**Six-axis heavy-payload robot arm**

**Who needs it, and why**
- Vehicle-body and metalworking plants that spot-weld, grind and move heavy parts, often in three shifts.
- They want one floor-mounted industrial robot arm with six axes that serves stations all round it.
- Volume: 400 a year.

**Load and motion**
- Payload 210 kg, gripper or tool included.
- Reach 2,650 mm, measured level from the vertical axis to the wrist centre.
- Works all round its base, with no dead sector.
- The wrist bends at least 110° either way and turns the tool at least 300° either way.
- Full speed at least 75°/s on the three main axes and 100°/s on the three wrist axes.
- Repeatability ±0.1 mm or better.

**Size and mass**
- Base and its sockets within 1,200 x 900 mm of floor.
- Arm no heavier than 1,800 kg, so that a 2 t truck can place it.

**Safety and power loss**
- Hard end stops on the three main axes that stop the rated load at full speed.
- The arm holds its load when power fails.
- It knows its position after a month switched off.

**Environment**
- Indoor plant with dust, weld spatter and splashes: IP54.

**What it must fit**
- Tool face to ISO 9409-1-160: Ø200 h8 spigot, Ø100 H7 recess, M10 threads on a 160 mm circle, one Ø10 H7 pin hole.
- A separate cabinet holds the controls and drives. It supplies 400 V motor power, 24 V and 5 V.
- Tool supply near the elbow: 24 V, 3 A, and at least 25 wires.

**Service**
- Any motor can be exchanged on site with the arm standing, its links propped where needed.

---

**What 210 kg at full stretch asks**

I set the second axis (J2) 370 mm ahead of the vertical one and 820 mm above the floor. The lower arm is 1,120 mm long. The wrist centre lies 1,140 mm along the forearm and 185 mm above J3, so 1,155 mm from it. The tool face is 296 mm further on.

With the forearm level, the payload alone loads J3 with 210 x 9.81 x 1.436 = 2,960 N m. The forearm and wrist bring that to an estimated 4,880 N m. J2 sees about 12,800 N m with the arm leaning 76° forward and the forearm stretched out. These two figures shape the whole machine.

**Taking the weight off J2**

Without help, J2's motor would have to hold 12,800 / 200 = 64 N m, and a 6 kW servo gives 38. A counterweight 0.8 m behind J2 that does the same work as the balancer below would weigh 9,100 / (9.81 x 0.8) = 1,160 kg. That leaves too little of the 1,800 kg for the arm.

So two nested compression springs sit in a can between the turntable's cheeks and pull on a pin 180 mm from J2. They give 103 + 58 = 161 N/mm and start at 25 kN. After 162 mm of stroke they pull 51 kN, and 51 kN x 0.18 m is about 9,100 N m at full forward lean. The worst torque left for the drive is an estimated 5,960 N m, with the forearm thrown back. The rod runs in two lined bushes, in a tube inside the springs.

**Wrist motors behind the elbow**

Three motors of 10.5 kg each at the wrist centre would add 31.5 x 9.81 x 1.14 = 350 N m to J3, which has no such margin. Their cables would also have to follow the wrist's turns. I put the motors behind the elbow, where their weight relieves J3, and no cable enters the wrist.

Three concentric shafts run through the forearm: a Ø62 tube for J4, a Ø40 tube for J5 and a Ø24 bar for J6. Bevel gears take J5 and J6 round the corner. The price is coupling: J5's and J6's shafts must turn when J4 turns, J6's also when J5 bends, and the controller has to correct for it.

**Torque and speed, axis by axis**

Every joint has a bought two-stage cycloidal reducer whose two main bearings carry the joint. J2 and J5 have a ball bearing on the opposite side as well. Motors run to 3,000 rpm.

- J1: 178:1, 100°/s. No gravity torque. The payload alone, 2.89 m out, has 210 x 2.89² = 1,750 kg m² of inertia, and the 12,250 N m peak is there to start and stop it.
- J2: 200:1, 90°/s. Needs 5,960 N m; rated 6,000. The motor gives 38 x 200 = 7,600 before losses.
- J3: 210:1, 85°/s. Needs 4,880 N m with the forearm level, and slightly more with it tipped down; rated 4,900. The motor gives 7,980 before losses.
- J4 and J5: 149:1 and 148:1, 120°/s. The payload at the tool face needs 210 x 9.81 x 0.296 = 610 N m, and the tilting head adds its own weight; rated 1,300.
- J6: 95:1, 190°/s. Rated 750 N m, which holds the payload 750 / 2,060 = 0.36 m off the axis.

The spur stages stand ahead of the reducers, which divide their backlash. On J1, 0.16 mm at a pitch radius of 131 mm, divided by 35.6, is 0.10 mm of lost motion at the tool. That is half of the ±0.1 mm band, before hardening distortion and the reducer's own play. The gears are finish-hobbed and case-hardened; their flanks stay unground unless the repeatability test fails.

**A full circle, with a stop and cables**

A fixed stop would cost J1 part of its circle. Instead, a Ø40 dog under the turntable swings a finger in the base. A polyurethane buffer on the finger's tail lands on the base about 1° past 180°, from either side. J2 and J3 have Ø40 pins that meet buffers on lugs.

Seven cables rise through a sleeve of Ø90 bore in the hollow J1 reducer, from a slack loop in the base. The power, signal and user trunks go on in one Ø48 conduit, with a loop past J2 and one past J3, to a junction box under the elbow. The user trunk ends at a 32-pin socket on the elbow.

**Castings for 400 a year**

The large links are hollow, curved and full of bosses. Welding them would mean many formed plates, and stress relief before the bores are cut. At 400 a year patterns and core boxes are worthwhile, so the links are sand-cast in ductile iron, which is stiffer than aluminium at the same size. They carry 1.2° of draft and 3 mm of stock on milled faces. Walls are about 9 mm in the lower arm and 11 mm in the base.

The spur gears are hobbed from 16MnCr5, and most shafts are turned from 42CrMo4. The wrist's driven cheek is 20 mm S355 plate, cut by laser and milled. Two Ø16 dowels 130 mm apart carry J5's peak without the screws' friction: 3,600 / 0.13 = 27.7 kN, or 138 MPa in shear, where a hardened pin stands some 900. They reach 18 mm into the plate, whose holes see 96 MPa, and S355 yields at 345.

**Getting a motor out**

Each motor leaves along its own axis with its pinion on it. J1's pinion is Ø57.5 and passes a Ø60 bearing. J2's Ø55 input gear passes the Ø66 opening of its motor plate. J3's input gear has a 54.97 mm journal that slides through its 55 mm bearing. The three wrist wheels are stepped, at 80, 75 and 70 teeth, so J4's and J5's pinions pass the wheel behind their own with 1 mm to spare. J6's motor stands on a tower of the gear cover, and its Ø84 pinion leaves through the Ø90 bearing seat.

**Order of assembly**

1. Anchor the base; add J1's reducer, the turntable and the motor.
2. Close the balancer in a press and pin it to the lower arm on a bench. Lower both between the cheeks, then add J2's reducer from the far side.
3. Join the elbow, with J3's reducer on it, to the arm. Add the forearm and the three shafts.
4. Build the wrist on a bench, choose the shims for its bevel meshes, and plug it onto the shafts. One ring of screws holds it, so it comes off again as a unit.
5. Fit the gear cover, wrist motors and harness. Grease the joints and master each axis with a gauge in two reamed holes.

**Check against the brief**

- Payload 210 kg: missed for continuous holding at full stretch. With the forearm level and the load at the tool face, J3 has only 20 N m in hand. The load stands 185 mm above J3, so tipping the forearm a few degrees down takes J3 slightly over its rating. A load centre ahead of the face takes both J2 and J3 over, though far below their peaks. The load chart must say so. J3 needs a reducer with a higher rating and J2 a stronger drive, both sized for the load centre of the buyer's tools; a heavier elbow adds to J2's load.
- Reach 2,650 mm: missed. J2 stops at 76°, so the level reach is 370 + 1,120 sin 76° + 1,155 = 2,612 mm. Even the bare link lengths add up to only 2,645. J2 must move 40 mm forward, for 410 + 1,087 + 1,155 = 2,652 mm; the turntable and the balancer's trunnions must follow, and J1 gets slightly more inertia.
- All-round working: met, ±180°.
- Wrist: met, ±125° of bend and ±355° of tool turn.
- Speeds: met by ratio, 85°/s at the slowest main axis and 120°/s at the slowest wrist axis. Combined wrist moves can be slower, because of the coupling. Speed under full load isn't shown: 75°/s takes 5,960 x 1.31 = 7.8 kW on J2 and 6.4 kW on J3, from 6 kW motors. I must check their short-time torque curve, and fit stronger motors if it falls short.
- Repeatability: to be tested.
- Floor space: met, about 996 x 772 mm over the sockets.
- Mass: my nominal figure is 1,400 kg, but the pieces add up to an estimated 1,560. Both are under 1,800, but without what the changes for payload, reach and end stops add; to be summed again with them, and weighed.
- End stops at full speed: missed on all three axes. A buffer takes an estimated 1 kJ. Leaving out the energy of the spinning motor rotors, that is enough for J3 at full speed, J2 at 55% and J1 at 40%. Above that the arm relies on the controller's limits and the brakes. A rotor of an estimated 0.01 kg m² adds 0.01 x 314² / 2 = 0.5 kJ, which takes J3 over as well: its payload has 0.5 kJ, and the forearm and wrist an estimated 0.3. All three need absorbers with a longer stroke, for at least 1 / 0.4² + 0.5 = 6.8 kJ on J1, 1 / 0.55² + 0.5 = 3.8 kJ on J2 and 1.3 kJ on J3. J1's finger would tip out from under the dog in such a stroke, so a block that the dog pushes along an arc in the base must replace it; J2's balancer and the turntable's front lip must leave room for the arm's extra travel past 76°.
- Holding at power loss: every motor has a spring-applied brake; to be tested.
- Position memory: a 19 Ah cell feeds the encoders; a month's drain is to be tested.
- IP54: to be tested.
- Tool face: met; the spigot is drawn at 199.97 mm (200 h8 allows 199.928 to 200) and the recess at 100 H7, and eleven M10 threads and the pin hole share the 160 mm circle.
- Cabinet supply: met, through one power and one signal socket.
- Tool supply: met, 32 cores at 24 V, 3 A.
- Motor exchange: met by the clearances above.
- Three-shift use: life not shown; that of the reducers, bearings and balancer springs has to be worked out from the buyer's work cycle.

One more weak spot is the iron itself. The wrist body's far hub and the tilt housing have thick places that may shrink as they freeze, so I will section or X-ray the first castings.

I have yet to put the changes for payload, reach and end stops into the model that follows, and I won't release it without all three.

design.py (build123d, millimetres) builds the pieces and their assembly, and ends with product, the parts list, where each made piece names the folder of its shop programs. Its other words: bodies: what moves as one, the first standing still; joins: how the copies of a body hold; joints: a tree, each at 0 in the pose drawn; flexible: thin and springy; stops: copies that meet at the end of a range; loops: pins that close a linkage; couples: gears, screws, belts and cables; followers: pushed along until they touch; springs: their two ends; cables: drawn only; order: each copy with the way it comes from, and how far; show: about six seconds of the product at work; stands: false if it is held, hung or bolted down; mounted: what a wall, door or bench holds; pushed: stays until it is moved on; yearly: how many are made in a year; spec: the ratings, loads, sizes and flows of such a product; drives: what moves each axis; tools: tool points with their payload; tolerances: datums, sizes and fits that matter, by piece. Part 1 of 5:

FILE: design.py
"""Six-axis industrial arm, 210 kg payload, 2650 mm reach, with a spring balancer and an in-line wrist."""
import functools
import math
from typing import NamedTuple

from build123d import *


# ---------------------------------------------------------------- Axes and pose
J2_X, J2_Z = 370, 820
ARM_LENGTH = 1120  # J2 to J3
FORE_Z = 185  # J3 up to the forearm's line
FORE_LENGTH = 1140  # J3 along that line to the wrist centre
TOOL_X = 296  # wrist centre to the tool face
ARM_LEAN = 2  # back from upright
FORE_PITCH = 11  # above level
TRUNNION_X, TRUNNION_Z, CAN_Y = -460, 655, -180
CRANK = 180  # J2 to the balancer's pin

# ---------------------------------------------------------------- Shop rules
STOCK = 3  # machining stock on castings
DRAFT = math.tan(math.radians(1.2))
WALL = 9
LEAD = 0.8  # lead-in chamfer of seats and shaft ends
EDGE_BREAK = 0.4  # the programs take so much off the rims of machined faces
REAMING = 0.3  # left in a drilled hole
PIN_POSITION = 0.03  # diameter of the zone in which a dowel hole lies
DOWEL_SLIP = {8: 8.03, 16: 16.03}  # stock oversize reamers for the piece that is pushed over two pressed-in dowels
SLIP = 0.05  # between ground faces that are pushed together
RUN = 0.08  # off a journal that turns or slides
TIGHT = 0.06  # on a pin or tube that is pressed in
NIP = 0.1  # a clamped bearing ring stands so far proud of its seat
SHIM = 0.5  # each is picked from 0.2 to 0.8, to set a bevel gear's backlash
PLUG_D, PLUG_PITCH, PLUG_LENGTH = 10, 1, 8  # DIN 906 M10 x 1; each grease room has its inlet and its outlet at opposite ends
GAUGE_D = 8  # each axis is mastered, as posed, by a gauge in two reamed holes, one in each link
# ISO 4762 screws: pitch, clearance hole, head, hexagon key, counterbore
METRIC = {3: (0.5, 3.4, 5.5, 2.5, 6.5), 4: (0.7, 4.5, 7, 3, 8), 5: (0.8, 5.5, 8.5, 4, 10), 6: (1, 6.6, 10, 5, 11), 8: (1.25, 9, 13, 6, 15),
          10: (1.5, 11, 16, 8, 18), 12: (1.75, 13.5, 18, 10, 20), 16: (2, 17.5, 24, 14, 26), 20: (2.5, 22, 30, 17, 33)}
WAYS = {"+X": ((1, 0, 0), (0, 1, 0)), "-X": ((-1, 0, 0), (0, -1, 0)), "+Y": ((0, 1, 0), (1, 0, 0)),
        "-Y": ((0, -1, 0), (1, 0, 0)), "+Z": ((0, 0, 1), (1, 0, 0)), "-Z": ((0, 0, -1), (1, 0, 0))}
CUT = Mode.SUBTRACT


# ---------------------------------------------------------------- Sketches and features that many pieces use
def facing(way, x=0, y=0, z=0):
    """The plane through a point that looks that way."""
    return Plane((x, y, z), x_dir=WAYS[way][1], z_dir=WAYS[way][0])


def polar(radius, angle):
    return radius * math.cos(math.radians(angle)), radius * math.sin(math.radians(angle))


def ring(circle, count, first=0, without=()):
    """Spots on a bolt circle."""
    return [polar(circle / 2, first + 360 * k / count) for k in range(count) if k not in without]


def spigot_d(d):
    """The spigot of a cap or sleeve, an easy fit in a bore of that size."""
    return d - (0.2 if d > 180 else 0.15 if d > 80 else 0.1)


def pilot_d(d):
    """A pilot that centres a motor, reducer or pin: h7 in an H7 bore."""
    return d - (0.03 if d > 180 else 0.02)


def corners(u, v):
    return [(u, v), (-u, v), (-u, -v), (u, -v)]


def oblong(u0, u1, v0, v1, radius):
    return [(u0, v0, radius), (u1, v0, radius), (u1, v1, radius), (u0, v1, radius)]


def outline(points, inset=0.0):
    """A face through corners (u, v, radius), counter-clockwise. inset moves all sides in, or each by its own amount."""
    count = len(points)
    insets = inset if isinstance(inset, list) else [inset] * count
    spots = [Vector(p[0], p[1]) for p in points]
    runs = [(spots[(k + 1) % count] - spots[k]).normalized() for k in range(count)]
    arcs = []
    for k in range(count):
        a, b = runs[k - 1], runs[k]
        turn = math.atan2(a.cross(b).Z, a.dot(b))
        tip = spots[k] + (b * insets[k - 1] - a * insets[k]) / math.sin(turn)
        radius = max(points[k][2] - math.copysign(1, turn) * min(insets[k - 1], insets[k]), 1)
        leg = radius * math.tan(abs(turn) / 2)
        arcs.append((tip - a * leg, tip + (b - a).normalized() * (math.hypot(leg, radius) - radius), tip + b * leg))
    return Face(Wire([edge for k in range(count) for edge in (Edge.make_line(arcs[k - 1][2], arcs[k][0]), Edge.make_three_point_arc(*arcs[k]))]))


def slab(points, plane, *levels, edge=0):
    """An outline carried through levels (height, inset), which give it its draft; edge rounds the last one."""
    levels = [level if isinstance(level, tuple) else (level, 0) for level in levels]
    with BuildPart() as body:
        if len(levels) == 2 and levels[0][1] == levels[1][1]:
            extrude(plane.offset(levels[0][0]) * outline(points, levels[0][1]), amount=levels[1][0] - levels[0][0], dir=plane.z_dir)
        else:
            loft([plane.offset(height) * outline(points, inset) for height, inset in levels], ruled=True)
        if edge:
            fillet(body.edges().group_by(Axis(plane.origin, plane.z_dir))[-1 if levels[-1][0] > levels[0][0] else 0], edge)
    return body.part


def drafted(points, plane, start, end, edge=0):
    """An outline drawn from the parting at start to end."""
    return slab(points, plane, start, (end, abs(end - start) * DRAFT), edge=edge)


def parted(points, plane, low, high):
    """An outline drawn to both sides of a parting on the plane."""
    return slab(points, plane, (low, -low * DRAFT), 0, (high, high * DRAFT))


def spun(points, plane=Plane.XY):
    """A section (radius, height, corner radius if any) revolved about the plane's normal."""
    with BuildPart() as body:
        with BuildSketch(Plane.XZ) as section:
            with BuildLine():
                Polyline(*[p[:2] for p in points], close=True)
            make_face()
            for p in points:
                if len(p) > 2:
                    fillet(section.vertices().sort_by_distance(p[:2])[0], p[2])
        revolve(axis=Axis.Z)
    return plane * body.part


def drum(plane, d, start, end, d_end=None):
    """A cylinder or cone along the plane's normal."""
    return spun([(0, start), (d / 2, start), ((d_end or d) / 2, end), (0, end)], plane)


def profile(steps, inside=False):
    """The corners (radius, z) of a turned contour, given as (z, d, z, d, ..., z), with a lead-in at each free edge."""
    side, points = -1 if inside else 1, []
    for k in range(1, len(steps), 2):
        r = steps[k] / 2
        for z, other, way in ((steps[k - 1], k - 2, 1), (steps[k + 1], k + 2, -1)):
            rise = side * (r - steps[other] / 2) if 0 < other < len(steps) else 3 * LEAD
            lead = min(LEAD, rise / 2, (steps[k + 1] - steps[k - 1]) / 4) if r > 5 * inside and rise > 0.4 else 0
            points += [(r - side * lead, z), (r, z + way * lead)][::way] if lead else [(r, z)]
    return points


class Turned(NamedTuple):
    """A round piece along z: its outside and its bore, each as (z, d, z, d, ..., z)."""
    outside: tuple
    bore: tuple = ()

    def solid(self):
        return spun(profile(self.outside) + profile(self.bore or (self.outside[0], 0, self.outside[-1]), True)[::-1])


class Seat(NamedTuple):
    """A milled round seat or face with its floor on a plane. rough: the hole that is already there; lead: its mouth is chamfered; spigot: left standing in it."""
    at: Plane
    d: float
    depth: float
    rough: float = 0
    lead: bool = True
    spigot: float = 0

    def solids(self):
        r, top = self.d / 2, self.depth
        if self.spigot:
            s = self.spigot / 2
            return [spun([(s, 0), (r, 0), (r, top + 0.5), (s - LEAD - 0.5, top + 0.5), (s, top - LEAD)], self.at)]
        mouth = [(r, top - LEAD), (r + LEAD + 0.5, top + 0.5), (0, top + 0.5)] if self.lead else [(r, top), (0, top)]
        return [spun([(0, 0), (r, 0), *mouth], self.at)]


class Groove(NamedTuple):
    """An O-ring's groove in a face: a cord of 3 is squeezed by 23% and fills it to 77%."""
    at: Plane
    bore: float
    width: float = 4
    depth: float = 2.3

    def solids(self):
        return [spun([(u, v) for u, v, _ in oblong(self.bore / 2, self.bore / 2 + self.width, -self.depth, 0, 0)], self.at)]


class Flat(NamedTuple):
    """A milled face or pocket of any outline, with its floor on a plane."""
    at: Plane
    points: list
    depth: float

    def solids(self):
        return [slab(self.points, self.at, 0, self.depth)]


class Holes(NamedTuple):
    """Like holes drilled into a plane. thread: tapped so deep, at that pitch; sink: a counterbore (d, height) that stands on the plane; flat: without a point."""
    at: Plane
    spots: list
    d: float
    depth: float
    thread: float = 0
    sink: tuple = ()
    reamed: bool = False
    pitch: float = 0
    flat: bool = False

    def drill(self):
        return round(self.d - self.pitch - REAMING * self.reamed, 1)

    def places(self, height=0):
        return [self.at.location * Pos(u, v, height) for u, v in self.spots]

    def solids(self):
        r = self.d / 2
        core = self.drill() / 2
        point = [(0, -self.depth - (0 if self.flat else 0.6 * core)), (core, -self.depth)]
        step = [(core, -self.thread), (r, -self.thread)] if self.thread else [(r, -self.depth)] * self.reamed
        mouth = [(self.sink[0] / 2, 0), (self.sink[0] / 2, self.sink[1]), (0, self.sink[1])] if self.sink else [(0, 0)]
        hole = spun([*point, *step, (r, 0), *mouth])
        return [place * hole for place in self.places()]


CENTRE = [(0, 0)]


def faced(at, d, rough=0):
    return Seat(at, d, STOCK, rough, False)


def reamed(at, spots, d, depth, flat=False):
    return Holes(at, spots, d, depth, reamed=True, flat=flat)


def tapped(at, spots, m, thread, fine=0):
    pitch = fine or METRIC[m][0]
    return Holes(at, spots, m, thread + 2.5 * pitch, thread, pitch=pitch)


def port(at, spots, depth, thread=12):
    """Grease ways, tapped for a plug or a nipple."""
    return Holes(at, spots, PLUG_D, depth, thread, pitch=PLUG_PITCH)


def clear(at, spots, m, depth, sunk=0):
    return Holes(at, spots, METRIC[m][1], depth, sink=(METRIC[m][4], sunk) if sunk else ())


def machine(cuts):
    """Takes seats, flats and holes out of the piece that is being built."""
    for drilled in (False, True):
        if solids := [solid for cut in cuts.values() if isinstance(cut, Holes) == drilled for solid in cut.solids()]:
            add(solids, mode=CUT)


# ---------------------------------------------------------------- Frames of the links, as posed
SIDE = facing("-Y")  # sketches on it read (x, z); its heights run toward the viewer, along -y
CAN_TILT = math.degrees(math.atan2(J2_Z - TRUNNION_Z, J2_X - TRUNNION_X))
PIN_X, PIN_Z = polar(CRANK, 180 + CAN_TILT - ARM_LEAN)  # the rod is on its dead centre as posed
ROD_REACH = math.hypot(J2_X - TRUNNION_X, J2_Z - TRUNNION_Z) - CRANK
FLOOR = Location()
ARM = Pos(J2_X, 0, J2_Z) * Rot(0, -ARM_LEAN, 0)
ELBOW = ARM * Pos(0, 0, ARM_LENGTH) * Rot(0, ARM_LEAN - FORE_PITCH, 0)
WRIST = ELBOW * Pos(FORE_LENGTH, 0, FORE_Z)
CAN = Pos(TRUNNION_X, CAN_Y, TRUNNION_Z) * Rot(0, -CAN_TILT, 0)

# ---------------------------------------------------------------- Outer shapes
BASE_HALF, FOOT_H, BASE_H, BASE_DRUM_R = 382, 32, 205, 346
BLOCK_HALF, BLOCK_OUT = 182, 386
BASE_WALL = 11
SIDE_BLOCK_H, DRUM_H, FRONT_BLOCK_H = 176, 186, 196
BOX_FACE, BOX_BACK, BOX_HALF, BOX_H = -457, -575, 240, 254
SIDE_BLOCKS = oblong(-BLOCK_HALF, BLOCK_HALF, -BLOCK_OUT, BLOCK_OUT, 18)
FRONT_BLOCK, FRONT_DRAFT = oblong(-BLOCK_OUT, BLOCK_OUT, -BLOCK_HALF, BLOCK_HALF, 18), [4, 0, 4, 4]  # both end faces are cast square, against cores
REAR_BLOCK, REAR_DRAFT = oblong(BOX_FACE - STOCK, -350, -BOX_HALF - 8, BOX_HALF + 8, 6), [5, 5, 5, 0]
# J1's stop: a dog under the turntable swings a finger, whose tail carries two bumpers in a pocket of the base
DOG_R, FINGER_Z, FINGER_REACH, FINGER_SWING = 286, 160, 130, 21.5
FINGER_H, FINGER_HUB_R, FINGER_TIP_R, FINGER_TAIL, FINGER_PIN_D = 60, 28, 16, 142, 30
POST = [(241, -104, 14), (366, -104, 40), (366, 104, 40), (241, 104, 14)]
POST_FLARE = [(FRONT_BLOCK_H - 2, 0), (203, [14, 18, 14, 0]), (214, [23, 30, 23, 0.3]), (230, [28, 36, 28, 0.7])]  # height, and how far each side has come in
J1_GAUGE, J1_GAUGE_H = (0, 262), 260
# J1's grease goes in at a boss on the base, through a gallery under the reducer, up through it and out at the gear chamber's roof
J1_INLET_ANGLE, J1_INLET_SLOPE, J1_INLET_R, J1_INLET_Z, GALLERY_D, GALLERY_DEPTH = 130, 5, 256, 194, 280, 4
J1_INLET = Plane(Rot(0, 0, J1_INLET_ANGLE) * Pos(J1_INLET_R, 0, J1_INLET_Z) * Rot(0, 90 - J1_INLET_SLOPE, 0))


@functools.cache
def base_skin():
    with BuildPart() as skin:
        add(drafted(oblong(-BASE_HALF, BASE_HALF, -BASE_HALF, BASE_HALF, 25), Plane.XY, -STOCK, FOOT_H, 3))
        add(drafted(SIDE_BLOCKS, Plane.XY, -STOCK, SIDE_BLOCK_H, 8))
        add(slab(FRONT_BLOCK, Plane.XY, -STOCK, (FRONT_BLOCK_H, FRONT_DRAFT), edge=8))
        add(spun([(0, 0), (BASE_DRUM_R, 0), (BASE_DRUM_R - 5, DRUM_H, 8), (246, DRUM_H), (228, BASE_H + STOCK), (0, BASE_H + STOCK)]))
        add(slab(REAR_BLOCK, Plane.XY, -STOCK, (BOX_H, REAR_DRAFT), edge=5))
        add(slab(POST, Plane.XY, *POST_FLARE))
        add(drum(facing("+Z", *J1_GAUGE), 40, DRUM_H - 4, J1_GAUGE_H, 28))
        add(slab(oblong(215, J1_INLET_R + 0.6, -14, 14, 4), Plane(Rot(0, 0, J1_INLET_ANGLE)), DRUM_H - 2, (BASE_H - 1, 1.8)))
    return skin.part


NECK_R, NECK_TOP, BOWL_R, BOWL_TOP = 237, 305, 335, 447
CHEEK_OUT, CHEEK_IN, LUG_IN, LUG_OUT = -415, -362, 2, 55
UPRIGHT_IN, UPRIGHT_OUT = -58, 84
# Corners of the cheek: x, z, radius, and how far the side that follows rolls in toward the outer face
CHEEK = [(-330, 432, 70, 50), (395, 432, 260, 45), (548, 545, 14, 14), (497, 690, 400, 12), (497, 955, 128, 12), (285, 955, 80, 12),
         (222, 850, 60, 8), (-110, 728, 700, 8), (-375, 738, 200, 10), (-672, 765, 84, 14), (-405, 515, 200, 24)]
CHEEK_ROLL = 50
SCOOP = [(-455, 790, 10), (-250, 606, 330), (95, 620, 380), (290, 930, 10), (-100, 990, 10)]
SCOOP_DEPTH = 22
UPRIGHT = [(62, 340, 10), (282, 340, 10), (545, 515, 300), (638, 735, 300), (638, 1084, 263), (108, 1084, 263), (108, 700, 400)]
# The far cheek ties the balancer's lug to the bowl's floor, the motor's tower and the upright; the harness rises in its arch
FAR_CHEEK = [(-325, 342, 3), (125, 342, 3), (125, 765, 3), (10, 665, 150), (-225, 665, 300), (-440, 742, 3), (-440, 590, 3), (-325, 450, 60)]
FAR_WEB, RIB, HARNESS_ARCH = 13, 14, [(-76, 362, 20), (70, 362, 3), (86, 530, 66), (-76, 530, 66)]
FAR_LUG = [(-720, 340, 5), (-268, 340, 5), (-300, 470, 200), (-385, 640, 100), (-400, 780, 5), (-720, 780, 5)]
LUG_RIB = [(-400, 652, 1), (-180, 532, 1), (-180, 548, 1), (-400, 672, 1)]
CHEEK_BEAD = [(-30, 652, 3), (125, 680, 3), (125, 785, 3), (10, 668, 80), (-30, 668, 3)]  # doubles the web where it meets the upright
CLAMP_WAY = polar(1, 160)
CLAMP_PAD = Plane((J2_X, 42, J2_Z), x_dir=(0, -1, 0), z_dir=(CLAMP_WAY[0], 0, CLAMP_WAY[1])).offset(266)  # a driver reaches its clamp over the J1 motor
J1_MODULE, J1_TEETH = 2.5, (21, 105)
J1_MOTOR_ANGLE, J1_MOTOR_Z, J1_PAD_HALF, MOTOR_PAD_D = 127.5, 555, 91, 234
J1_MOTOR_X, J1_MOTOR_Y = polar(J1_MODULE * sum(J1_TEETH) / 2, J1_MOTOR_ANGLE)
DOG_BOSS_D, DOG_BOSS_Z, DOG_BOSS_TOP, DOG_SEAT = 72, 312, 386, 50
NECK_LUG, NECK_LUG_Y = oblong(-178, -136, 310, 344, 5), (-165, -236)
# Hard stops, one degree past the controller's limits: a pin on the lower arm meets a bumper on a lug. They hold each drive's peak torque.
# After a harder crash the pin is drawn by its thread and exchanged
J2_BACK, J2_FORWARD, J3_UP, J3_DOWN = 60, 76, 165, 78
J2_PIN, J3_PIN = (312, 60), (235, -33)  # radius and angle about each joint; J2's range puts its rear lug just past the arm's back
STOP_PIN_D, J2_PIN_SEAT, J3_PIN_SEAT, LEDGE = 40, 80, 60, 12
BUMPER, BUMPER_STUD = (60, 30), (10, 1.5, 12)  # diameter and height; the stud's diameter, pitch and length


def stop_seat(x, y, z, radius, angle, turn):
    """The face of a stop lug, for a pin that arrives at that angle turning counter-clockwise (1) or clockwise (-1)."""
    out, along = Vector(*polar(1, angle)), Vector(*polar(turn, angle + 90))
    spot = out * radius + along * (STOP_PIN_D / 2 + BUMPER[1])
    return Plane((x + spot.X, y, z + spot.Y), x_dir=(out.X, 0, out.Y), z_dir=(-along.X, 0, -along.Y))


def stop_lug(seat, root, length):
    """A ledge and a wedge behind a bumper, which reach so far in toward the joint, and a toe at the ledge's root."""
    half = BUMPER[0] / 2 + 1
    ledge, tail = oblong(-root, half, -half, half, 10), oblong(-root - length / 4, -half, -half, half, 10)
    with BuildPart() as lug:
        add(slab(ledge, seat, 0, -LEDGE))
        loft([seat.offset(-LEDGE) * outline(ledge), seat.offset(-length) * outline(tail)])
        add(slab(oblong(-2 * half - 2, -half - 1, 4 - half, half - 4, 3), seat, 0, (22, [0, 22, 0, 0])))
    return lug.part


J2_STOPS = [stop_seat(J2_X, -24, J2_Z, J2_PIN[0], J2_PIN[1] + way * (limit + 1), way) for limit, way in ((J2_FORWARD, -1), (J2_BACK, 1))]
J3_STOPS = [stop_seat(0, -136, 0, J3_PIN[0], J3_PIN[1] + way * (limit + 1), way) for limit, way in ((J3_UP, -1), (J3_DOWN, 1))]


def j2_lugs():
    return [stop_lug(seat, 110, 66) for seat in J2_STOPS]


def sector(inner, outer, start, end):
    """An outline that follows two arcs about the origin."""
    middle, half = (start + end) / 2, math.cos(math.radians(end - start) / 4) ** 2
    return [(*polar(radius, angle), r) for radius, angle, r in
            ((inner, start, 8), (outer, start, 8), (outer / half ** 2, middle, 0.8 * outer), (outer, end, 8), (inner, end, 8), (inner / half ** 2, middle, 0.8 * inner))]


@functools.cache
def turntable_skin():
    roll = CHEEK_OUT + CHEEK_ROLL
    with BuildPart() as skin:
        add(slab(CHEEK, SIDE, (-LUG_OUT, (roll + LUG_OUT) * DRAFT), (0, roll * DRAFT), -roll))
        loft([SIDE.offset(CHEEK_ROLL * s / math.sin(math.radians(80)) - roll) * outline(CHEEK, [p[3] * (1 - c) + 2 * s for p in CHEEK])
              for c, s in (polar(1, angle) for angle in range(0, 81, 20))])
        add(slab(SCOOP, SIDE, (1 - CHEEK_OUT, 0), (-CHEEK_OUT - SCOOP_DEPTH, 16)), mode=CUT)
        add(spun([(0, NECK_TOP - STOCK), (NECK_R + 4, NECK_TOP - STOCK), (NECK_R + 8, 314), (312, 345, 30), (BOWL_R - 3, 390, 60), (BOWL_R, BOWL_TOP), (0, BOWL_TOP)]))
        add([upright(), far_cheek(), drafted(NECK_LUG, SIDE, *[-y for y in NECK_LUG_Y], 3)])
        add(drum(facing("+Z", -DOG_R), DOG_BOSS_D, DOG_BOSS_Z, DOG_BOSS_TOP))
    return skin.part


@functools.cache
def upright():
    with BuildPart() as body:
        add(slab(UPRIGHT, SIDE, -UPRIGHT_OUT, -UPRIGHT_IN, edge=8))
        add([*j2_lugs(), slab(oblong(-39, 39, -44, 44, 6), CLAMP_PAD, -12, 0)])
    return body.part


@functools.cache
def far_cheek():
    """The web, the J1 motor's tower, and the ribs that tie both to the lug."""
    foot, pad, shelf, web = facing("+Z", J1_MOTOR_X, J1_MOTOR_Y), J1_PAD_HALF, J1_MOTOR_Z - 24, LUG_IN + FAR_WEB
    with BuildPart() as body:
        add(slab(FAR_CHEEK, SIDE, -web, -LUG_IN))
        add(slab(HARNESS_ARCH, SIDE, -web, -LUG_IN), mode=CUT)
        add(spun([(0, 340), (64, 340), (60, 490, 40), (pad - 4, shelf + 2), (0, shelf + 2)], foot))
        add(slab(oblong(-pad, pad, -pad, pad, 14), foot, shelf, J1_MOTOR_Z + STOCK))
        add(slab(oblong(J1_MOTOR_X - pad + 2, J1_MOTOR_X + pad - 16, web - 4, LUG_OUT, 3), Plane.XY, shelf + 3, shelf + 3 + RIB))
        add(slab(LUG_RIB, SIDE, 2 - LUG_OUT, 4 - web))
        add(slab(CHEEK_BEAD, SIDE, -web - FAR_WEB, -LUG_IN))
    return body.part


# Rows up the lower arm. At its widest: z, back, front. Its bowed outer face: y, z, back, front
ARM_ROWS = [(-205, 0, 0, -333, -182, 0, 0), (-178, -114, 116, -333, -158, -102, 104), (-110, -208, 190, -334, -98, -188, 165),
            (-30, -238, 238, -334, -28, -215, 202), (62, -192, 278, -335, 57, -171, 227), (165, -139, 308, -343, 162, -114, 240),
            (290, -104, 324, -358, 290, -45, 250), (450, -87, 323, -370, 450, 18, 250), (590, -82, 318, -368, 590, 35, 250),
            (700, -93, 313, -360, 700, 12, 248), (850, -132, 303, -343, 850, -52, 247), (1005, -180, 283, -322, 1005, -134, 240),
            (1120, -204, 256, -305, 1120, -184, 220), (1222, -175, 215, -290, 1213, -160, 188), (1305, -100, 138, -279, 1291, -92, 124),
            (1341, 20, 20, -274, 1327, 18, 18)]
ARM_PARTING, ARM_CROWN, ARM_FOOT_Y, ARM_IN, ARM_EDGE = -228, -375, -70, -172, 12
ARM_BACK = [(ARM_FOOT_Y - 6, -300, 5), (0, -300, 5), (0, 1450, 5), (ARM_IN, 1450, 5), (ARM_IN, 380, 200), (ARM_FOOT_Y - 6, 215, 100)]  # y, z: all that lies beyond the inner face
HUB_OUT = -358
J2_PIN_FACE = facing("+Y", polar(*J2_PIN)[0], -72, polar(*J2_PIN)[1])
J3_PIN_FACE = facing("+Y", polar(*J3_PIN)[0], ARM_IN, ARM_LENGTH + polar(*J3_PIN)[1])
DISH_Y, DISH_D = -245, 322
WINDOW_X, WINDOW_Z, WINDOW_D = 52, 955, 165


def arm_body(wall=0):
    """The lower arm, or with a wall the room inside it: crowned flanks that roll over into the bowed outer face."""
    marks = [0]
    for a, b in zip(ARM_ROWS, ARM_ROWS[1:]):
        marks.append(marks[-1] + math.hypot(b[0] - a[0], (b[2] - b[1] - a[2] + a[1]) / 2))
    halves = []
    for side, way in ((1, -1), (2, 1)):
        widest = [Vector(row[side], ARM_PARTING, row[0]) for row in ARM_ROWS]
        inward = [Vector(0, 0, 1), *[(b - a).normalized().cross(Vector(0, way, 0)) for a, b in zip(widest, widest[2:])], Vector(0, 0, -1)]
        sections = []
        for row, wide, into in zip(ARM_ROWS, widest, inward):
            wide, corner = wide + into * wall, Vector(row[4 + side], row[3] + wall, row[4]) + into * wall * 0.7
            flank = (wide + corner) / 2 - into * (0.2 * (corner - wide).dot(into))
            shoulder, edge = corner + (flank - corner).normalized() * ARM_EDGE, corner + into * ARM_EDGE
            foot = wide + (Vector(0, 1, 0) + into * DRAFT) * (ARM_FOOT_Y - ARM_PARTING)
            sections.append((foot, wide, flank, shoulder, (shoulder + corner * 2 + edge) / 4, edge))
        halves.append([Edge.make_spline(list(points), [(way, 0, 0), (-way, 0, 0)], parameters=marks, scale=False) for points in zip(*sections)])
    rails = [Wire(list(pair)) for pair in zip(*halves)]
    faces = [face for part in (rails[:2], rails[1:4], rails[3:]) for face in Shell.make_loft(part).faces()]
    with BuildPart() as body:
        add(Solid(Shell([Face(rails[0]), *faces, Face.make_surface_from_curves(halves[0][-1], halves[1][-1])])))
        add(slab(ARM_BACK, Plane.YZ, (-500, -wall), (500, -wall)), mode=CUT)
    return body.part


@functools.cache
def arm_skin():
    with BuildPart() as skin:
        add(arm_body())
        add(drum(facing("+Y"), 350, ARM_FOOT_Y - 12, ARM_FOOT_Y + STOCK, 344))
        add(drum(SIDE, 310, 328, -HUB_OUT, 236))
        add(drum(J2_PIN_FACE, 88, -95, 0, 72))
    return skin.part


CAN_D, CAN_BACK, CAN_FRONT, CAN_WALL = 350, -205, 520, 8
TRUNNION_FACE = 177
# A pad on each flank runs out into the barrel
CAN_PAD, CAN_PAD_RISE = oblong(425, CAN_FRONT - 1, -96, 96, 10), [(142, 0), (CAN_D / 2 + 1, [6, 1.5, 6, 36])]


@functools.cache
def can_skin():
    with BuildPart() as skin:
        add(spun([(0, CAN_BACK), (60, CAN_BACK), (CAN_D / 2, CAN_BACK + 5, 32), (CAN_D / 2, CAN_FRONT + STOCK), (0, CAN_FRONT + STOCK)], facing("+X")))
        for way in ("+Y", "-Y"):
            add(drum(facing(way), 104, 160, TRUNNION_FACE, 96))
            add(slab(CAN_PAD, facing(way), *CAN_PAD_RISE))
    return skin.part


ELBOW_BACK, ELBOW_FRONT, ELBOW_D = -117, 310, 286
ELBOW_HALF, COLLAR_D, COLLAR_Y = 82, 396, -168
J3_MOTOR_Y = 164
J2_GAUGE_AT, J3_GAUGE_AT = (232, 20), (172, 200)  # radius and angle, on the turntable and on the elbow
J3_GAUGE = facing("+Y", polar(*J3_GAUGE_AT)[0], 2 - ELBOW_HALF, polar(*J3_GAUGE_AT)[1])
# The gear case seen from behind: y, z, radius
GEAR_CASE = [(-74, 2, 16), (74, 2, 16), (74, 120, 20), (112, 164, 20), (166, 164, 16), (166, 315, 22), (0, 350, 150), (-166, 315, 22),
             (-166, 164, 16), (-112, 164, 20), (-74, 120, 20)]
BELLY_Z, CHIN_X = -135, 304
ELBOW_BOX = [(ELBOW_BACK + 5, BELLY_Z, 30), (120, BELLY_Z, 100), (200, -176, 40), (CHIN_X, -176, 62), (CHIN_X, FORE_Z, 5), (ELBOW_BACK + 5, FORE_Z, 5)]
STOP_GUARD = [(*polar(radius, angle), r) for radius, angle, r in ((266, 19, 6), (294, 19, 6), (303, 33, 240), (294, 47, 6), (266, 47, 6), (274, 33, 210))]
STOP_WAY, STOP_WAY_FLOOR = sector(192, 270, 14, 61), 104  # sunk in the barrel for the stop pin and its bumper
# The shoulders over the gear case run out into the barrel: x, half width, bottom, top, corner radius
SHOULDERS = [(-100, 162, 168, 318, 45), (-30, 160, 168, 317, 55), (60, 138, 163, 310, 66), (170, 96, 160, 295, 62)]


@functools.cache
def elbow_skin():
    with BuildPart() as skin:
        add(slab(GEAR_CASE, Plane.YZ, ELBOW_BACK - STOCK, (-92, 2), edge=6))
        loft([Plane.YZ.offset(x) * outline(oblong(-half, half, low, high, r)) for x, half, low, high, r in SHOULDERS])
        add(drum(facing("+X", z=FORE_Z), ELBOW_D, -104, ELBOW_FRONT + STOCK))
        add(slab(STOP_WAY, SIDE, STOP_WAY_FLOOR, -COLLAR_Y), mode=CUT)
        add(slab(ELBOW_BOX, SIDE, -ELBOW_HALF, ELBOW_HALF))
        add(spun([(0, ELBOW_HALF - 2), (170, ELBOW_HALF - 2), (COLLAR_D / 2, 118, 20), (COLLAR_D / 2 - 2, -COLLAR_Y), (0, -COLLAR_Y)], SIDE))
        add(drum(facing("+Y"), MOTOR_PAD_D + 4, ELBOW_HALF - 2, J3_MOTOR_Y + STOCK, MOTOR_PAD_D))
        add([stop_lug(seat, 84, 46) for seat in J3_STOPS])
        add([drafted(STOP_GUARD, SIDE, 60, 150, 3), drum(J3_GAUGE, 30, -32, 0, 26)])
        add(slab(oblong(236, 284, -66, 6, 6), SIDE, ELBOW_HALF - 1, (ELBOW_HALF + 4, 1)))
        add(slab(oblong(-55, 55, -70, 10, 10), Plane.YZ, CHIN_X - 2, (CHIN_X + 5, 2)))
    return skin.part


FOREARM_END, FLARE_D, TUBE_D = 756, 288, 196
FOREARM = [(103, ELBOW_FRONT - 8), (104, ELBOW_FRONT - 2), (ELBOW_D / 2, ELBOW_FRONT - 2), (ELBOW_D / 2, 329), (117, 330), (TUBE_D / 2, 372, 110), (TUBE_D / 2, 572, 40), (FLARE_D / 2, 650, 50),
           (FLARE_D / 2, FOREARM_END + 2)]  # radius, x


@functools.cache
def forearm_skin():
    return spun([(0, FOREARM[0][1]), *FOREARM, (0, FOREARM[-1][1])])


WRIST_BACK, WRIST_FLANGE_D, WRIST_FLANGE_END = -363, 248, -312
DISC_D, DISC_HALF, DISC_STEP_D, DISC_NEAR = 302, 64, 256, -125
NECK = [(-320, 92, 94), (-270, 74, 89), (-225, 63, 85), (-165, 60, 71), (-100, 59, 66)]  # x, half width, half height
FIN = [(-325, 60, 3), (-215, 60, 3), (-232, 86, 30), (-325, 126, 3)]
SIDE_RIB = [(-322, 114), (-212, 54)]  # x, reach
HUB_SHOULDER, RETAINER_Y, HUB_END = 76, 84, 92


@functools.cache
def wrist_skin():
    with BuildPart() as skin:
        add(spun([(0, -DISC_HALF), (DISC_D / 2 - 2, -DISC_HALF, 8), (DISC_D / 2, 0), (DISC_D / 2 - 2, DISC_HALF, 8), (DISC_STEP_D / 2, DISC_HALF, 3),
                  (DISC_STEP_D / 2 - 2, -DISC_NEAR, 4), (0, -DISC_NEAR)], SIDE))
        for x, half_width, half_height in NECK:
            with BuildSketch(Plane.YZ.offset(x)):
                Ellipse(half_width, half_height)
        loft()
        add(spun([(0, WRIST_BACK - STOCK), (WRIST_FLANGE_D / 2, WRIST_BACK - STOCK), (WRIST_FLANGE_D / 2, WRIST_FLANGE_END - 2, 6), (0, WRIST_FLANGE_END + 3)], facing("+X")))
        add(parted(FIN, SIDE, -16, 16))
        for way in (1, -1):
            loft([Plane.YZ.offset(x) * outline([(way * y, way * z, 2) for y, z in ((40, -13), (reach, -9), (reach, 9), (40, 13))]) for x, reach in SIDE_RIB])
        add(drum(facing("+Y"), 98, DISC_HALF - 1, HUB_END + STOCK, 88))
    return skin.part


HEAD_FACE, HEAD_HALF = 182, 113
CHEEK_NEAR, CHEEK_FAR_IN, CHEEK_FAR = -138, 68, 157
HEAD_BLOCK = oblong(CHEEK_NEAR - STOCK, CHEEK_FAR - 12, -HEAD_HALF, HEAD_HALF, 50)  # y, z
WRIST_CHEEK = [(-106, -85, 78), (HEAD_FACE - 4, -85, 45), (HEAD_FACE - 4, 85, 45), (-106, 85, 78)]
HEAD_EAR = oblong(60, CHEEK_FAR - 3, -58, 58, 12)  # y, z: round the side shaft's pinion
NECK_ROOM = [(60, -170, 3), (215, -170, 3), (96, 0, 3), (215, 170, 3), (60, 170, 3)]  # where the neck lies at 125 degrees of tilt


@functools.cache
def head_skin():
    with BuildPart() as skin:
        add(slab(HEAD_BLOCK, Plane.YZ, 126, HEAD_FACE + STOCK))
        add(drum(SIDE, DISC_D + 6, -CHEEK_FAR_IN, HUB_END), mode=CUT)
        add(drum(SIDE, DISC_STEP_D + 8, 0, 150), mode=CUT)
        add(slab(NECK_ROOM, SIDE, -56, 56), mode=CUT)
        add(slab(WRIST_CHEEK, SIDE, -CHEEK_FAR_IN, -CHEEK_FAR - STOCK))
        add(slab(HEAD_EAR, Plane.YZ, 160, HEAD_FACE + STOCK))
    return skin.part


# ---------------------------------------------------------------- Standard parts
KEYS = {20: (6, 2.5, 3.5), 24: (8, 3, 4), 25: (8, 3, 4), 35: (10, 3, 3), 55: (10, 3, 3)}  # parallel keys by shaft (the tubes take a low one): width, proud of it, sunk in it
BEARINGS = {"6804": (20, 32, 7), "6004": (20, 42, 12), "6204": (20, 47, 14), "6007": (35, 62, 14), "6011": (55, 90, 18), "6214": (70, 125, 24), "6916": (80, 110, 16)}
CROSS_BEARING = (20, 42, 16)  # 3004, with two rows of balls: both gears of the cross shaft are overhung
NEEDLES = {"HK2216": (22, 28, 16), "HK2020": (20, 26, 20), "HK1616": (16, 22, 16)}
SEALS = {"50": (50, 65, 8), "55": (55, 80, 10), "60": (60, 75, 8), "90": (90, 110, 7), "100": (100, 125, 12)}
CORD = 3  # O-rings
PINION_BEARING, THRUST_BEARING, TUBE_SEAL = (60, 80, 28), (20, 35, 4), (40, 47, 4)  # NKS60, AXK2035 with two AS washers, G40x47x4
PIVOT_BEARING, GUIDE_BUSH, WIPER = (40, 68, 38), (40, 44, 40), (40, 50, 5)  # SL04 5008, ISO 3547, ISO 6195 B; each is drawn as one ring
CLIPS = {20: (19, 1.3, 24.2), 25: (23.9, 1.3, 29.9), 35: (33, 1.6, 40.8)}  # DIN 471 by shaft: the groove's diameter and width, and the ring's outside
BORE_CLIP, CLIP_PLAY = (93.5, 3.1, 7.6), 0.1  # DIN 472 in a bore of 90, with the breadth of the ring's back
SHIM_RINGS = {25: 35, 37: 47}  # DIN 988


def seat_d(d):
    """A ground shaft under inner rings and gears: k5 to m5."""
    return d + (0.01 if d == 20 else 0.02)


def ring_d(d):
    """The seat of an outer ring that turns with its gear or shaft: N6."""
    return d - 0.02


def hub_d(d):
    """The bore of a keyed gear: it slides up to its shoulder at 110 C, and comes off with a hand puller."""
    return round(seat_d(d) - d / 1800, 2)


def make_screw(m, length):
    _, _, head, key, _ = METRIC[m]
    with BuildPart() as screw:
        add(spun([(0, -length), (m / 2 - 0.5, -length), (m / 2, 0.5 - length), (m / 2, 0), (head / 2, 0), (head / 2, 0.9 * m), (0.44 * head, m), (0, m)]))
        with BuildSketch(Plane.XY.offset(m)):
            RegularPolygon(key / 2, 6, major_radius=False)
        extrude(amount=-0.55 * m, mode=CUT)
    return screw.part


def make_sunk_screw(m, length):
    with BuildPart() as screw:
        add(spun([(0, -length), (m / 2, -length), (m / 2, -0.62 * m), (1.12 * m, 0), (0, 0)]))
        with BuildSketch():
            RegularPolygon(0.3 * m, 6, major_radius=False)
        extrude(amount=-0.45 * m, mode=CUT)
    return screw.part


def make_set_screw(m, length):
    with BuildPart() as screw:
        add(Turned((-length, m, 0)).solid())
        with BuildSketch():
            RegularPolygon(m / 4, 6, major_radius=False)
        extrude(amount=-m / 2, mode=CUT)
    return screw.part


def make_bumper(d, height):
    return make_round((-BUMPER_STUD[2], BUMPER_STUD[0], 0, d, 3, d - 2, height - 4, d, height))


def make_standoff():
    return spun([(1.5, 0), (2.1, 0), (2.1, 10), (1.5, 10)])


def make_round(outside, bore=()):
    with BuildPart() as piece:
        add(Turned(outside, bore).solid())
    return piece.part


def make_inner_ring(d, outer, width):
    """With its row of balls."""
    t = outer - d
    return make_round((0, d + 0.3 * t, width / 4, outer - 0.2 * t, 0.75 * width, d + 0.3 * t, width), (0, d, width))


def make_outer_ring(d, outer, width):
    t = outer - d
    return make_round((0, outer, width), (0, outer - 0.35 * t, width / 4 - 0.03, outer - 0.2 * t + 0.06, 0.75 * width + 0.03, outer - 0.35 * t, width))


def make_ring(d, outer, width, play=RUN):
    return make_round((0, outer, width), (0, d + play, width))


def make_needle_bearing(d, outer, width):
    """A drawn cup, like a wrapped bush, is oversize until it is pressed in."""
    return make_ring(d, outer + 0.04, width)


def make_shim_ring(d):
    with BuildPart() as shim:
        with BuildSketch():
            Circle(SHIM_RINGS[d] / 2 - 0.1)
            Circle(d / 2 + 0.1, mode=CUT)
        extrude(amount=SHIM)
    return shim.part


def make_circlip(root, width, rim):
    """Open toward -x, between two lugs for the pliers."""
    lugs = [(-root / 2 - 2.2, y) for y in (2.6, -2.6)]
    with BuildPart() as clip:
        with BuildSketch():
            Circle(rim / 2)
            Circle(root / 2, mode=CUT)
            Rectangle(root, 1.6, align=(Align.MAX, Align.CENTER), mode=CUT)
            with Locations(*lugs):
                Circle(1.7)
                Circle(1, mode=CUT)
        extrude(amount=width - CLIP_PLAY)
    return clip.part


def make_bore_clip(root, width, back):
    """It tapers toward its lugs, whose gap lets it close to under its bore."""
    with BuildPart() as clip:
        with BuildSketch():
            Circle(root / 2)
            with Locations((-2.4, 0)):
                Circle(root / 2 - back + 2.4, mode=CUT)
            Rectangle(root, 28, align=(Align.MAX, Align.CENTER), mode=CUT)
            with Locations(*[polar(root / 2 - 5, angle) for angle in (160, 200)]):
                Circle(4)
                Circle(1.75, mode=CUT)
        extrude(amount=width - CLIP_PLAY)
    return clip.part


def turned_groove(root, start, width):
    add(spun([(root / 2, start), (root, start), (root, start + width), (root / 2, start + width)]), mode=CUT)


def clip_grooves(d, heights):
    for z in heights:
        turned_groove(CLIPS[d][0], z, CLIPS[d][1])


def make_lip_seal(d, outer, width):
    r, rim = d / 2, outer / 2
    with BuildPart() as seal:
        add(spun([(r + 1, 0), (rim, 0), (rim, width), (rim - 2, width), (rim - 2, 2), (r + 3, 2), (r + 2.5, width - 1), (r, width - 1), (r, width - 2.5)]))
    return seal.part


def make_lip_ring(d, outer, width):
    """A slim seal or wiper with one lip, toward +z."""
    r, rim = d / 2, outer / 2
    with BuildPart() as seal:
        add(spun([(r + 1, 0), (rim, 0), (rim, width), (rim - 1.2, width), (rim - 1.2, 1.2), (r + 1.8, 1.2), (r + 1, width), (r, width), (r, width - 1)]))
    return seal.part


def make_sealing_cap(d, height):
    """A rubber-covered steel cup, open toward +z."""
    return make_round((0, d, height), (0, 0, 1.5, d - 4, height))


def make_o_ring(bore):
    with BuildPart() as seal:
        Torus((bore + CORD) / 2, CORD / 2)
    return seal.part


def make_key(d, length):
    """Lies in its shaft, on +x, about z = 0."""
    width, proud, sunk = KEYS[d]
    with BuildPart() as key:
        with BuildSketch(Plane.YZ.offset(d / 2 - sunk)):
            SlotOverall(length, width, rotation=90)
        extrude(amount=sunk + proud)
    return key.part


def keyway_top(d):
    return d / 2 + KEYS[d][1] + 0.3


def keyway(d, start, end):
    """Broaches a hub on +x."""
    with Locations((0, 0, start)):
        Box(keyway_top(d), KEYS[d][0], end - start, align=(Align.MIN, Align.CENTER, Align.MIN), mode=CUT)


# ---------------------------------------------------------------- Gear teeth
# The spur gears are finish-hobbed and case-hardened 0.5 deep; their flanks are not ground
BACKLASH, BEVEL_BACKLASH = 0.08, 0.16  # off each tooth
PRESSURE = math.radians(20)


def flank(module, teeth, count, over=0.0, backlash=BACKLASH):
    """Points of an involute flank from root to tip: radius, and angle from the tooth's middle in radians."""
    pitch = module * teeth / 2
    base, root, tip = pitch * math.cos(PRESSURE), pitch - 1.25 * module, pitch + module + over
    start = max(base, root)

    def half(radius):
        a = math.acos(min(base / radius, 1))
        return (math.pi * module / 2 - backlash) / (2 * pitch) + math.tan(PRESSURE) - PRESSURE - math.tan(a) + a

    return [(r, half(r)) for r in [root] * (base > root) + [start + (tip - start) * k / (count - 1) for k in range(count)]]


class Spur(NamedTuple):
    """A turned blank with hobbed teeth between two heights. keyed: (bore, from, to) of a broached keyway."""
    blank: Turned
    module: float
    teeth: int
    start: float
    end: float
    keyed: tuple = ()
    backlash: float = BACKLASH

    def solid(self):
        side = flank(self.module, self.teeth, 3, 0.2, self.backlash)
        edges = []
        for k in range(self.teeth):
            def spot(point, way, k=k):
                return polar(point[0], 360 * k / self.teeth + way * math.degrees(point[1]))
            for way in (-1, 1):
                edges.append(Edge.make_three_point_arc(*[spot(p, way) for p in side[-3:]]))
                edges += [Edge.make_line(spot(side[0], way), spot(side[1], way))] * (len(side) > 3)
            edges += [Edge.make_line(spot(side[-1], -1), spot(side[-1], 1)), Edge.make_line(spot(side[0], 1), spot(side[0], -1, k + 1))]
        gaps = Face(Wire.make_circle(side[-1][0] + 1)).cut(Face(Wire(edges)))
        with BuildPart() as gear:
            add(self.blank.solid())
            extrude(Plane.XY.offset(self.start) * gaps, amount=self.end - self.start, dir=(0, 0, 1), mode=CUT)
            if self.keyed:
                keyway(*self.keyed)
        return gear.part


def tip_d(module, teeth):
    return module * (teeth + 2)


def in_mesh(angle, teeth, mate, mate_turn=0):
    """The turn of a gear that stands at that angle from its mate."""
    return angle + 180 + ((angle - mate_turn) * mate + 180) / teeth


def make_bevel_gear(module, teeth, mate, face, bore, hub, back, recess=()):
    """A bought bevel gear, with the apex of its cone at the origin and its hub ending at back; recess: (d, floor) for its circlip."""
    cone = math.atan2(teeth, mate)
    sin, cos = math.sin(cone), math.cos(cone)
    length = module * math.hypot(teeth, mate) / 2
    toe = 1 - face / length

    def heel(height):
        return length * sin + height * cos, length * cos - height * sin

    side = [(heel(r - length * sin / cos), math.degrees(half / cos)) for r, half in flank(module, teeth / cos, 4, backlash=BEVEL_BACKLASH)]
    rays = [polar(r / z, 360 * k / teeth + way * half) for k in range(teeth) for way in (-1, 1) for (r, z), half in side[::-way]]
    tip, root = heel(1.1 * module), heel(-2 * module)
    front, hole = root[1] * toe, hub_d(bore) / 2
    small, large = ([(u * z, v * z, z) for u, v in rays] for z in (tip[1] * toe - 1, back + 1))
    sides = [(small[k - 1], small[k], large[k], large[k - 1]) for k in range(len(rays))]
    with BuildPart() as gear:
        add(Solid(Shell([Face(Wire.make_polygon(points)) for points in (small, large, *sides)])))
        add(spun([(hole, front), (root[0] * toe, front), (tip[0] * toe, tip[1] * toe), tip, root, (root[0], root[1] + 2), (hub / 2, root[1] + 2),
                  (hub / 2, back - 2), (hole + 6.5, back), (hole + 0.5, back), (hole, back - 0.5)]), mode=Mode.INTERSECT)
        keyway(bore, 0, back)
        if recess:
            add(drum(Plane.XY, recess[0], 0, recess[1]), mode=CUT)
    return gear.part


# ---------------------------------------------------------------- Servo motors: flange face on z = 0, shaft toward -z
class Motor(NamedTuple):
    name: str
    square: float
    flange: float
    pilot: float
    circle: float
    screw: int
    shaft: int
    shaft_length: float
    brake: float  # where the stator ends and the brake begins
    encoder: float
    encoder_d: float
    length: float
    sockets: tuple  # heights of the power and the encoder socket

    def holes(self):
        return clear(Plane.XY.offset(self.flange), ring(self.circle, 4, 45), self.screw, self.flange)

    def end_hole(self):
        return tapped(facing("-Z", z=-self.shaft_length), CENTRE, 8, 22)

    def section(self):
        half, notch = self.square / 2 - 2, polar(self.circle / 2, 45)[0] - METRIC[self.screw][4] / 2 - 1
        corner = [(half, notch - 6, 4), (notch, notch, 12), (notch - 6, half, 4)]
        return [(u * c - v * s, u * s + v * c, r) for c, s in ((1, 0), (0, 1), (-1, 0), (0, -1)) for u, v, r in corner]


MAIN_MOTOR = Motor("AC servo motor 400 V 6 kW, 38 N m, 180 flange, with 24 V brake, absolute encoder and angle connectors", 180, 20, 114.3, 200, 12, 35, 79, 255, 340, 92, 410, (200, 305))
WRIST_MOTOR = Motor("AC servo motor 400 V 2.5 kW, 12 N m, 130 flange, with oil seal, 24 V brake, absolute encoder and angle connectors", 130, 12, 110, 145, 8, 24, 50, 145, 225, 86, 298, (75, 172))

PLUGS = {"Main connector": (38, 42, 60), "Wrist connector": (30, 66, 68), "Low connector": (30, 34, 50)}  # diameter, height over the motor, length


def make_stator(motor):
    half = motor.square / 2
    with BuildPart() as stator:
        add(slab(oblong(-half, half, -half, half, 12), Plane.XY, 0, motor.flange))
        add(slab(motor.section(), Plane.XY, motor.flange, motor.brake))
        add(Turned((-4, pilot_d(motor.pilot), 1)).solid())
        add(drum(Plane.XY, motor.shaft + 5 + RUN, -4, motor.brake), mode=CUT)
        add(drum(Plane.XY, half + 10, 29.9, motor.brake - 19.9), mode=CUT)
        add(motor.holes().solids(), mode=CUT)
    return stator.part


def make_rotor(motor):
    with BuildPart() as rotor:
        add(Turned((-motor.shaft_length, motor.shaft - 0.02, -5, motor.shaft + 5, 30, motor.square / 2 + 8, motor.brake - 20, motor.shaft + 5, motor.brake + 20,
                    0.6 * motor.square, motor.brake + 28, 20, motor.encoder + 25, 50, motor.encoder + 28)).solid())
        with Locations((0, 0, -12 - motor.shaft / 2)):
            add(make_key(motor.shaft, motor.shaft))
        add(motor.end_hole().solids(), mode=CUT)
    return rotor.part


def make_brake(motor):
    with BuildPart() as brake:
        add(slab(motor.section(), Plane.XY, motor.brake, motor.encoder, edge=2))
        add(drum(Plane.XY, 0.6 * motor.square + 4, motor.brake, motor.brake + 28.3), mode=CUT)
        add(drum(Plane.XY, 24, motor.brake, motor.encoder), mode=CUT)
    return brake.part


def make_encoder(motor):
    r, lid = motor.encoder_d / 2, motor.length - 28
    seam = [(r, lid - 2), (r - 2, lid), (r, lid + 2)]
    with BuildPart() as encoder:
        add(spun([(27, motor.encoder), (r, motor.encoder), *seam, (r, motor.length, 6), (0, motor.length), (0, motor.encoder + 30), (27, motor.encoder + 30)]))
    return encoder.part


def make_connector(d, height, length):
    """A keyed angle connector that stands on z = 0 and leads its cable along +x."""
    with BuildPart() as plug:
        add(slab(oblong(-0.8 * d, 0.8 * d, -0.6 * d, 0.6 * d, 5), Plane.XY, 0, (height / 3, 2)))
        add(drum(Plane.XY, d - 6, 0, height))
        with Locations(facing("+X", z=height)):
            add(Turned((-d / 2, d, length - 22, d - 5, length - 16, d - 1, length)).solid())
    return plug.part


# ---------------------------------------------------------------- Cycloidal reducers: output face on z = 0
class Reducer(NamedTuple):
    name: str
    ratio: float
    hub: float
    length: float
    race: float  # radial depth of the two main bearings
    case: tuple
    bore: tuple
    carrier_holes: Holes
    case_holes: Holes
    groove: tuple = ()  # O-ring on the case's pilot: diameter, height
    ways: tuple = ()  # for the grease, through the carrier beside its crankshafts

    def races(self):
        return self.case[0] + 6, min(self.case[-1], self.length) - 6 - 2 * self.race

    def ring_bore(self):
        return self.groove[0] - 5


def below(z):
    return facing("-Z", z=z)


def above(z):
    return facing("+Z", z=z)


J1_RING = ring(448, 36, 8, without=(34, 35, 0, 1, 2, *range(9, 15), 16, 17))  # none under the upright, the motor or the far cheek
J3_RING = ring(286, 22, -48, without=(9, 10, 20, 21))
J6_RING = ring(172, 12, 15, without=(0, 11))
# An anvil backs J5's and J6's input shaft through its carrier while the gear goes on. The wrist cheek then closes J5's way, and a sealing cap J6's
J5_ANVIL_WAY, J6_ANVIL_WAY, SEALING_CAP_D, SEALING_CAP_H = 26, 22, 28, 7
J1_GEAR = Reducer("hollow cycloidal reducer 4900 N m, i 35.6, with main bearings and seal", 35.6, 390, 118, 11,
                  (12, 2 * NECK_R, 34, 466, 40, 2 * NECK_R, 66, 468, 72, 2 * NECK_R, 105, pilot_d(424), 113), (0, 104, 29, 150 + RUN, 59.9, 166, 80.1, 150 + RUN, 118),
                  clear(above(98), ring(330, 18), 16, 98, 20), tapped(above(105), J1_RING, 12, 24), (424, 109), Holes(above(118), ring(230, 3, 70), 30, 118))
J2_GEAR = Reducer("cycloidal reducer 7000 N m, i 200, with main bearings, seal and input gear", 200, 310, 140, 11,
                  (12, pilot_d(353), 95, 395, 125, pilot_d(353), 135), (0, 0, 20, 42, 90, 58, 140),
                  clear(above(118), ring(250, 18), 16, 118, 22), clear(above(125), ring(374, 20, 9), 12, 30), (353, 130))
J3_GEAR = Reducer("cycloidal reducer 4900 N m, i 210, with main bearings, seal and input gear", 210, 240, 128, 9,
                  (14, pilot_d(305), 132), (0, 58, 10, 42, 110, 0, 128), clear(above(108), ring(190, 12, 15), 16, 108, 20), tapped(above(132), J3_RING, 10, 22))
J4_GEAR = Reducer("hollow cycloidal reducer 1500 N m, i 56, with main bearings and seal", 56, 190, 100, 9,
                  (6, WRIST_FLANGE_D + 2, 15, FLARE_D, 25, pilot_d(232), 96), (0, 44, 31, 72 + RUN, 59.9, 84, 72.1, 72 + RUN, 100),
                  clear(above(84), ring(150, 12, 15), 10, 84, 16), clear(below(15), ring(268, 16, 11.25), 8, 10), (232, 31))
J5_GEAR = Reducer("cycloidal reducer 1500 N m, i 46, with main bearings, seal and input shaft", 46, 150, 80, 7,
                  (10, 186, 25, 222, 41, pilot_d(186), 76), (0, J5_ANVIL_WAY, 19, 30 + RUN, 49.9, 42, 60.1, 30 + RUN, 80),
                  tapped(below(0), ring(120, 12, 15), 10, 20), clear(below(25), ring(204, 16, 11.25), 8, 16), (186, 47))
J6_GEAR = Reducer("cycloidal reducer 800 N m, i 41, with main bearings, seal and input shaft", 41, 130, 72, 6,
                  (8, 156, 28, 188, 42, pilot_d(156), 66), (0, SEALING_CAP_D, SEALING_CAP_H, J6_ANVIL_WAY, 19, 26 + RUN, 44.9, 38, 55.1, 26 + RUN, 72),
                  tapped(below(0), ring(80, 10), 10, 18), clear(below(28), [(-u, v) for u, v in J6_RING], 8, 14), (156, 47))


def make_reducer_case(gear):
    first, last = gear.races()
    with BuildPart() as case:
        add(Turned(gear.case, (gear.case[0], gear.hub + 1, first, gear.hub + 2 * gear.race, last + 2 * gear.race, gear.hub + 1, gear.case[-1])).solid())
        if gear.groove:
            add(spun([(u, v) for u, v, _ in oblong(gear.ring_bore() / 2, gear.groove[0] / 2, gear.groove[1] - 2, gear.groove[1] + 2, 0)]), mode=CUT)
        add(gear.case_holes.solids(), mode=CUT)
    return case.part


def make_reducer_carrier(gear):
    """With its crankshafts and lobed discs, which fill the room between the main bearings."""
    first, last = gear.races()
    with BuildPart() as carrier:
        add(Turned((0, pilot_d(gear.hub), 5.5, gear.hub - SLIP, first + 2 * gear.race + 0.05, gear.hub + 2 * gear.race - 2, last - 0.05, gear.hub - SLIP, gear.length), gear.bore).solid())
        add(gear.carrier_holes.solids(), mode=CUT)
        if gear.ways:
            add(gear.ways.solids(), mode=CUT)
    return carrier.part


def make_main_bearing(gear):
    return make_round((0, gear.hub + 2 * gear.race, 2 * gear.race), (0, gear.hub, 2 * gear.race))


def make_input_gear(hub_end, end, journal=55):
    """On the main motor's shaft, in the motor's frame."""
    tip = -MAIN_MOTOR.shaft_length
    with BuildPart() as gear:
        add(Turned((-end, 40, -hub_end, journal, -8), (-end, 15, tip - END_GRIP, 9, tip, MAIN_MOTOR.shaft, -8)).solid())
        keyway(MAIN_MOTOR.shaft, -55, -8)
    return gear.part


J3_JOURNAL = 54.97  # hardened and ground to +-0.01: a slip fit in the 6011
J3_LEAD_IN = (2, 6)  # on the radius and along the journal, as DIN 3760 asks


def make_j3_input():
    """It slides through its lip seal and its bearing, so that it goes in and out with its motor."""
    hub_end, r, (rise, length) = J3_MOTOR_Y + 96, J3_JOURNAL / 2, J3_LEAD_IN
    with BuildPart() as gear:
        add(make_input_gear(hub_end, J3_MOTOR_Y + 190, J3_JOURNAL))
        add(spun([(r - rise, -hub_end), (r, -hub_end), (r, length - hub_end)]), mode=CUT)
    return gear.part


END_GRIP = 22  # under the screw in a motor shaft's end
J1_INPUT_HOLES = tapped(above(126), ring(131, 6), 8, 18)


def make_j1_input():
    with BuildPart() as sleeve:
        add(Turned((30, 150, 60, 164, 80, 150, 126, 112 - SLIP, 132), (30, 104, 132)).solid())
        add(J1_INPUT_HOLES.solids(), mode=CUT)
    return sleeve.part


def make_j4_input():
    with BuildPart() as sleeve:
        add(Turned((32, 72, 60, 82, 72, 72, 108), (32, 55 + RUN, 108)).solid())
        keyway(55, 32, 108)
    return sleeve.part


def make_input_shaft(steps, key_z, key_length, key_mode=Mode.ADD, grooves=()):
    """With its key, or with a seat for one."""
    with BuildPart() as shaft:
        add(Turned(steps).solid())
        with Locations((0, 0, key_z)):
            add(make_key(round(steps[-2]), key_length), mode=key_mode)
        clip_grooves(round(steps[-2]), grooves)
    return shaft.part


# ---------------------------------------------------------------- Where the drives sit, each in its link's frame
J1_SEAT = facing("+Z", z=BASE_H - 5)
J2_SEAT = facing("+Y", y=ARM_FOOT_Y - 5)
J3_SEAT = facing("-Y", y=-90)
J4_SEAT = facing("-X", WRIST_BACK + 4)
J5_SEAT = facing("+Y", y=CHEEK_NEAR - 3)
J6_SEAT = facing("-X", 268)
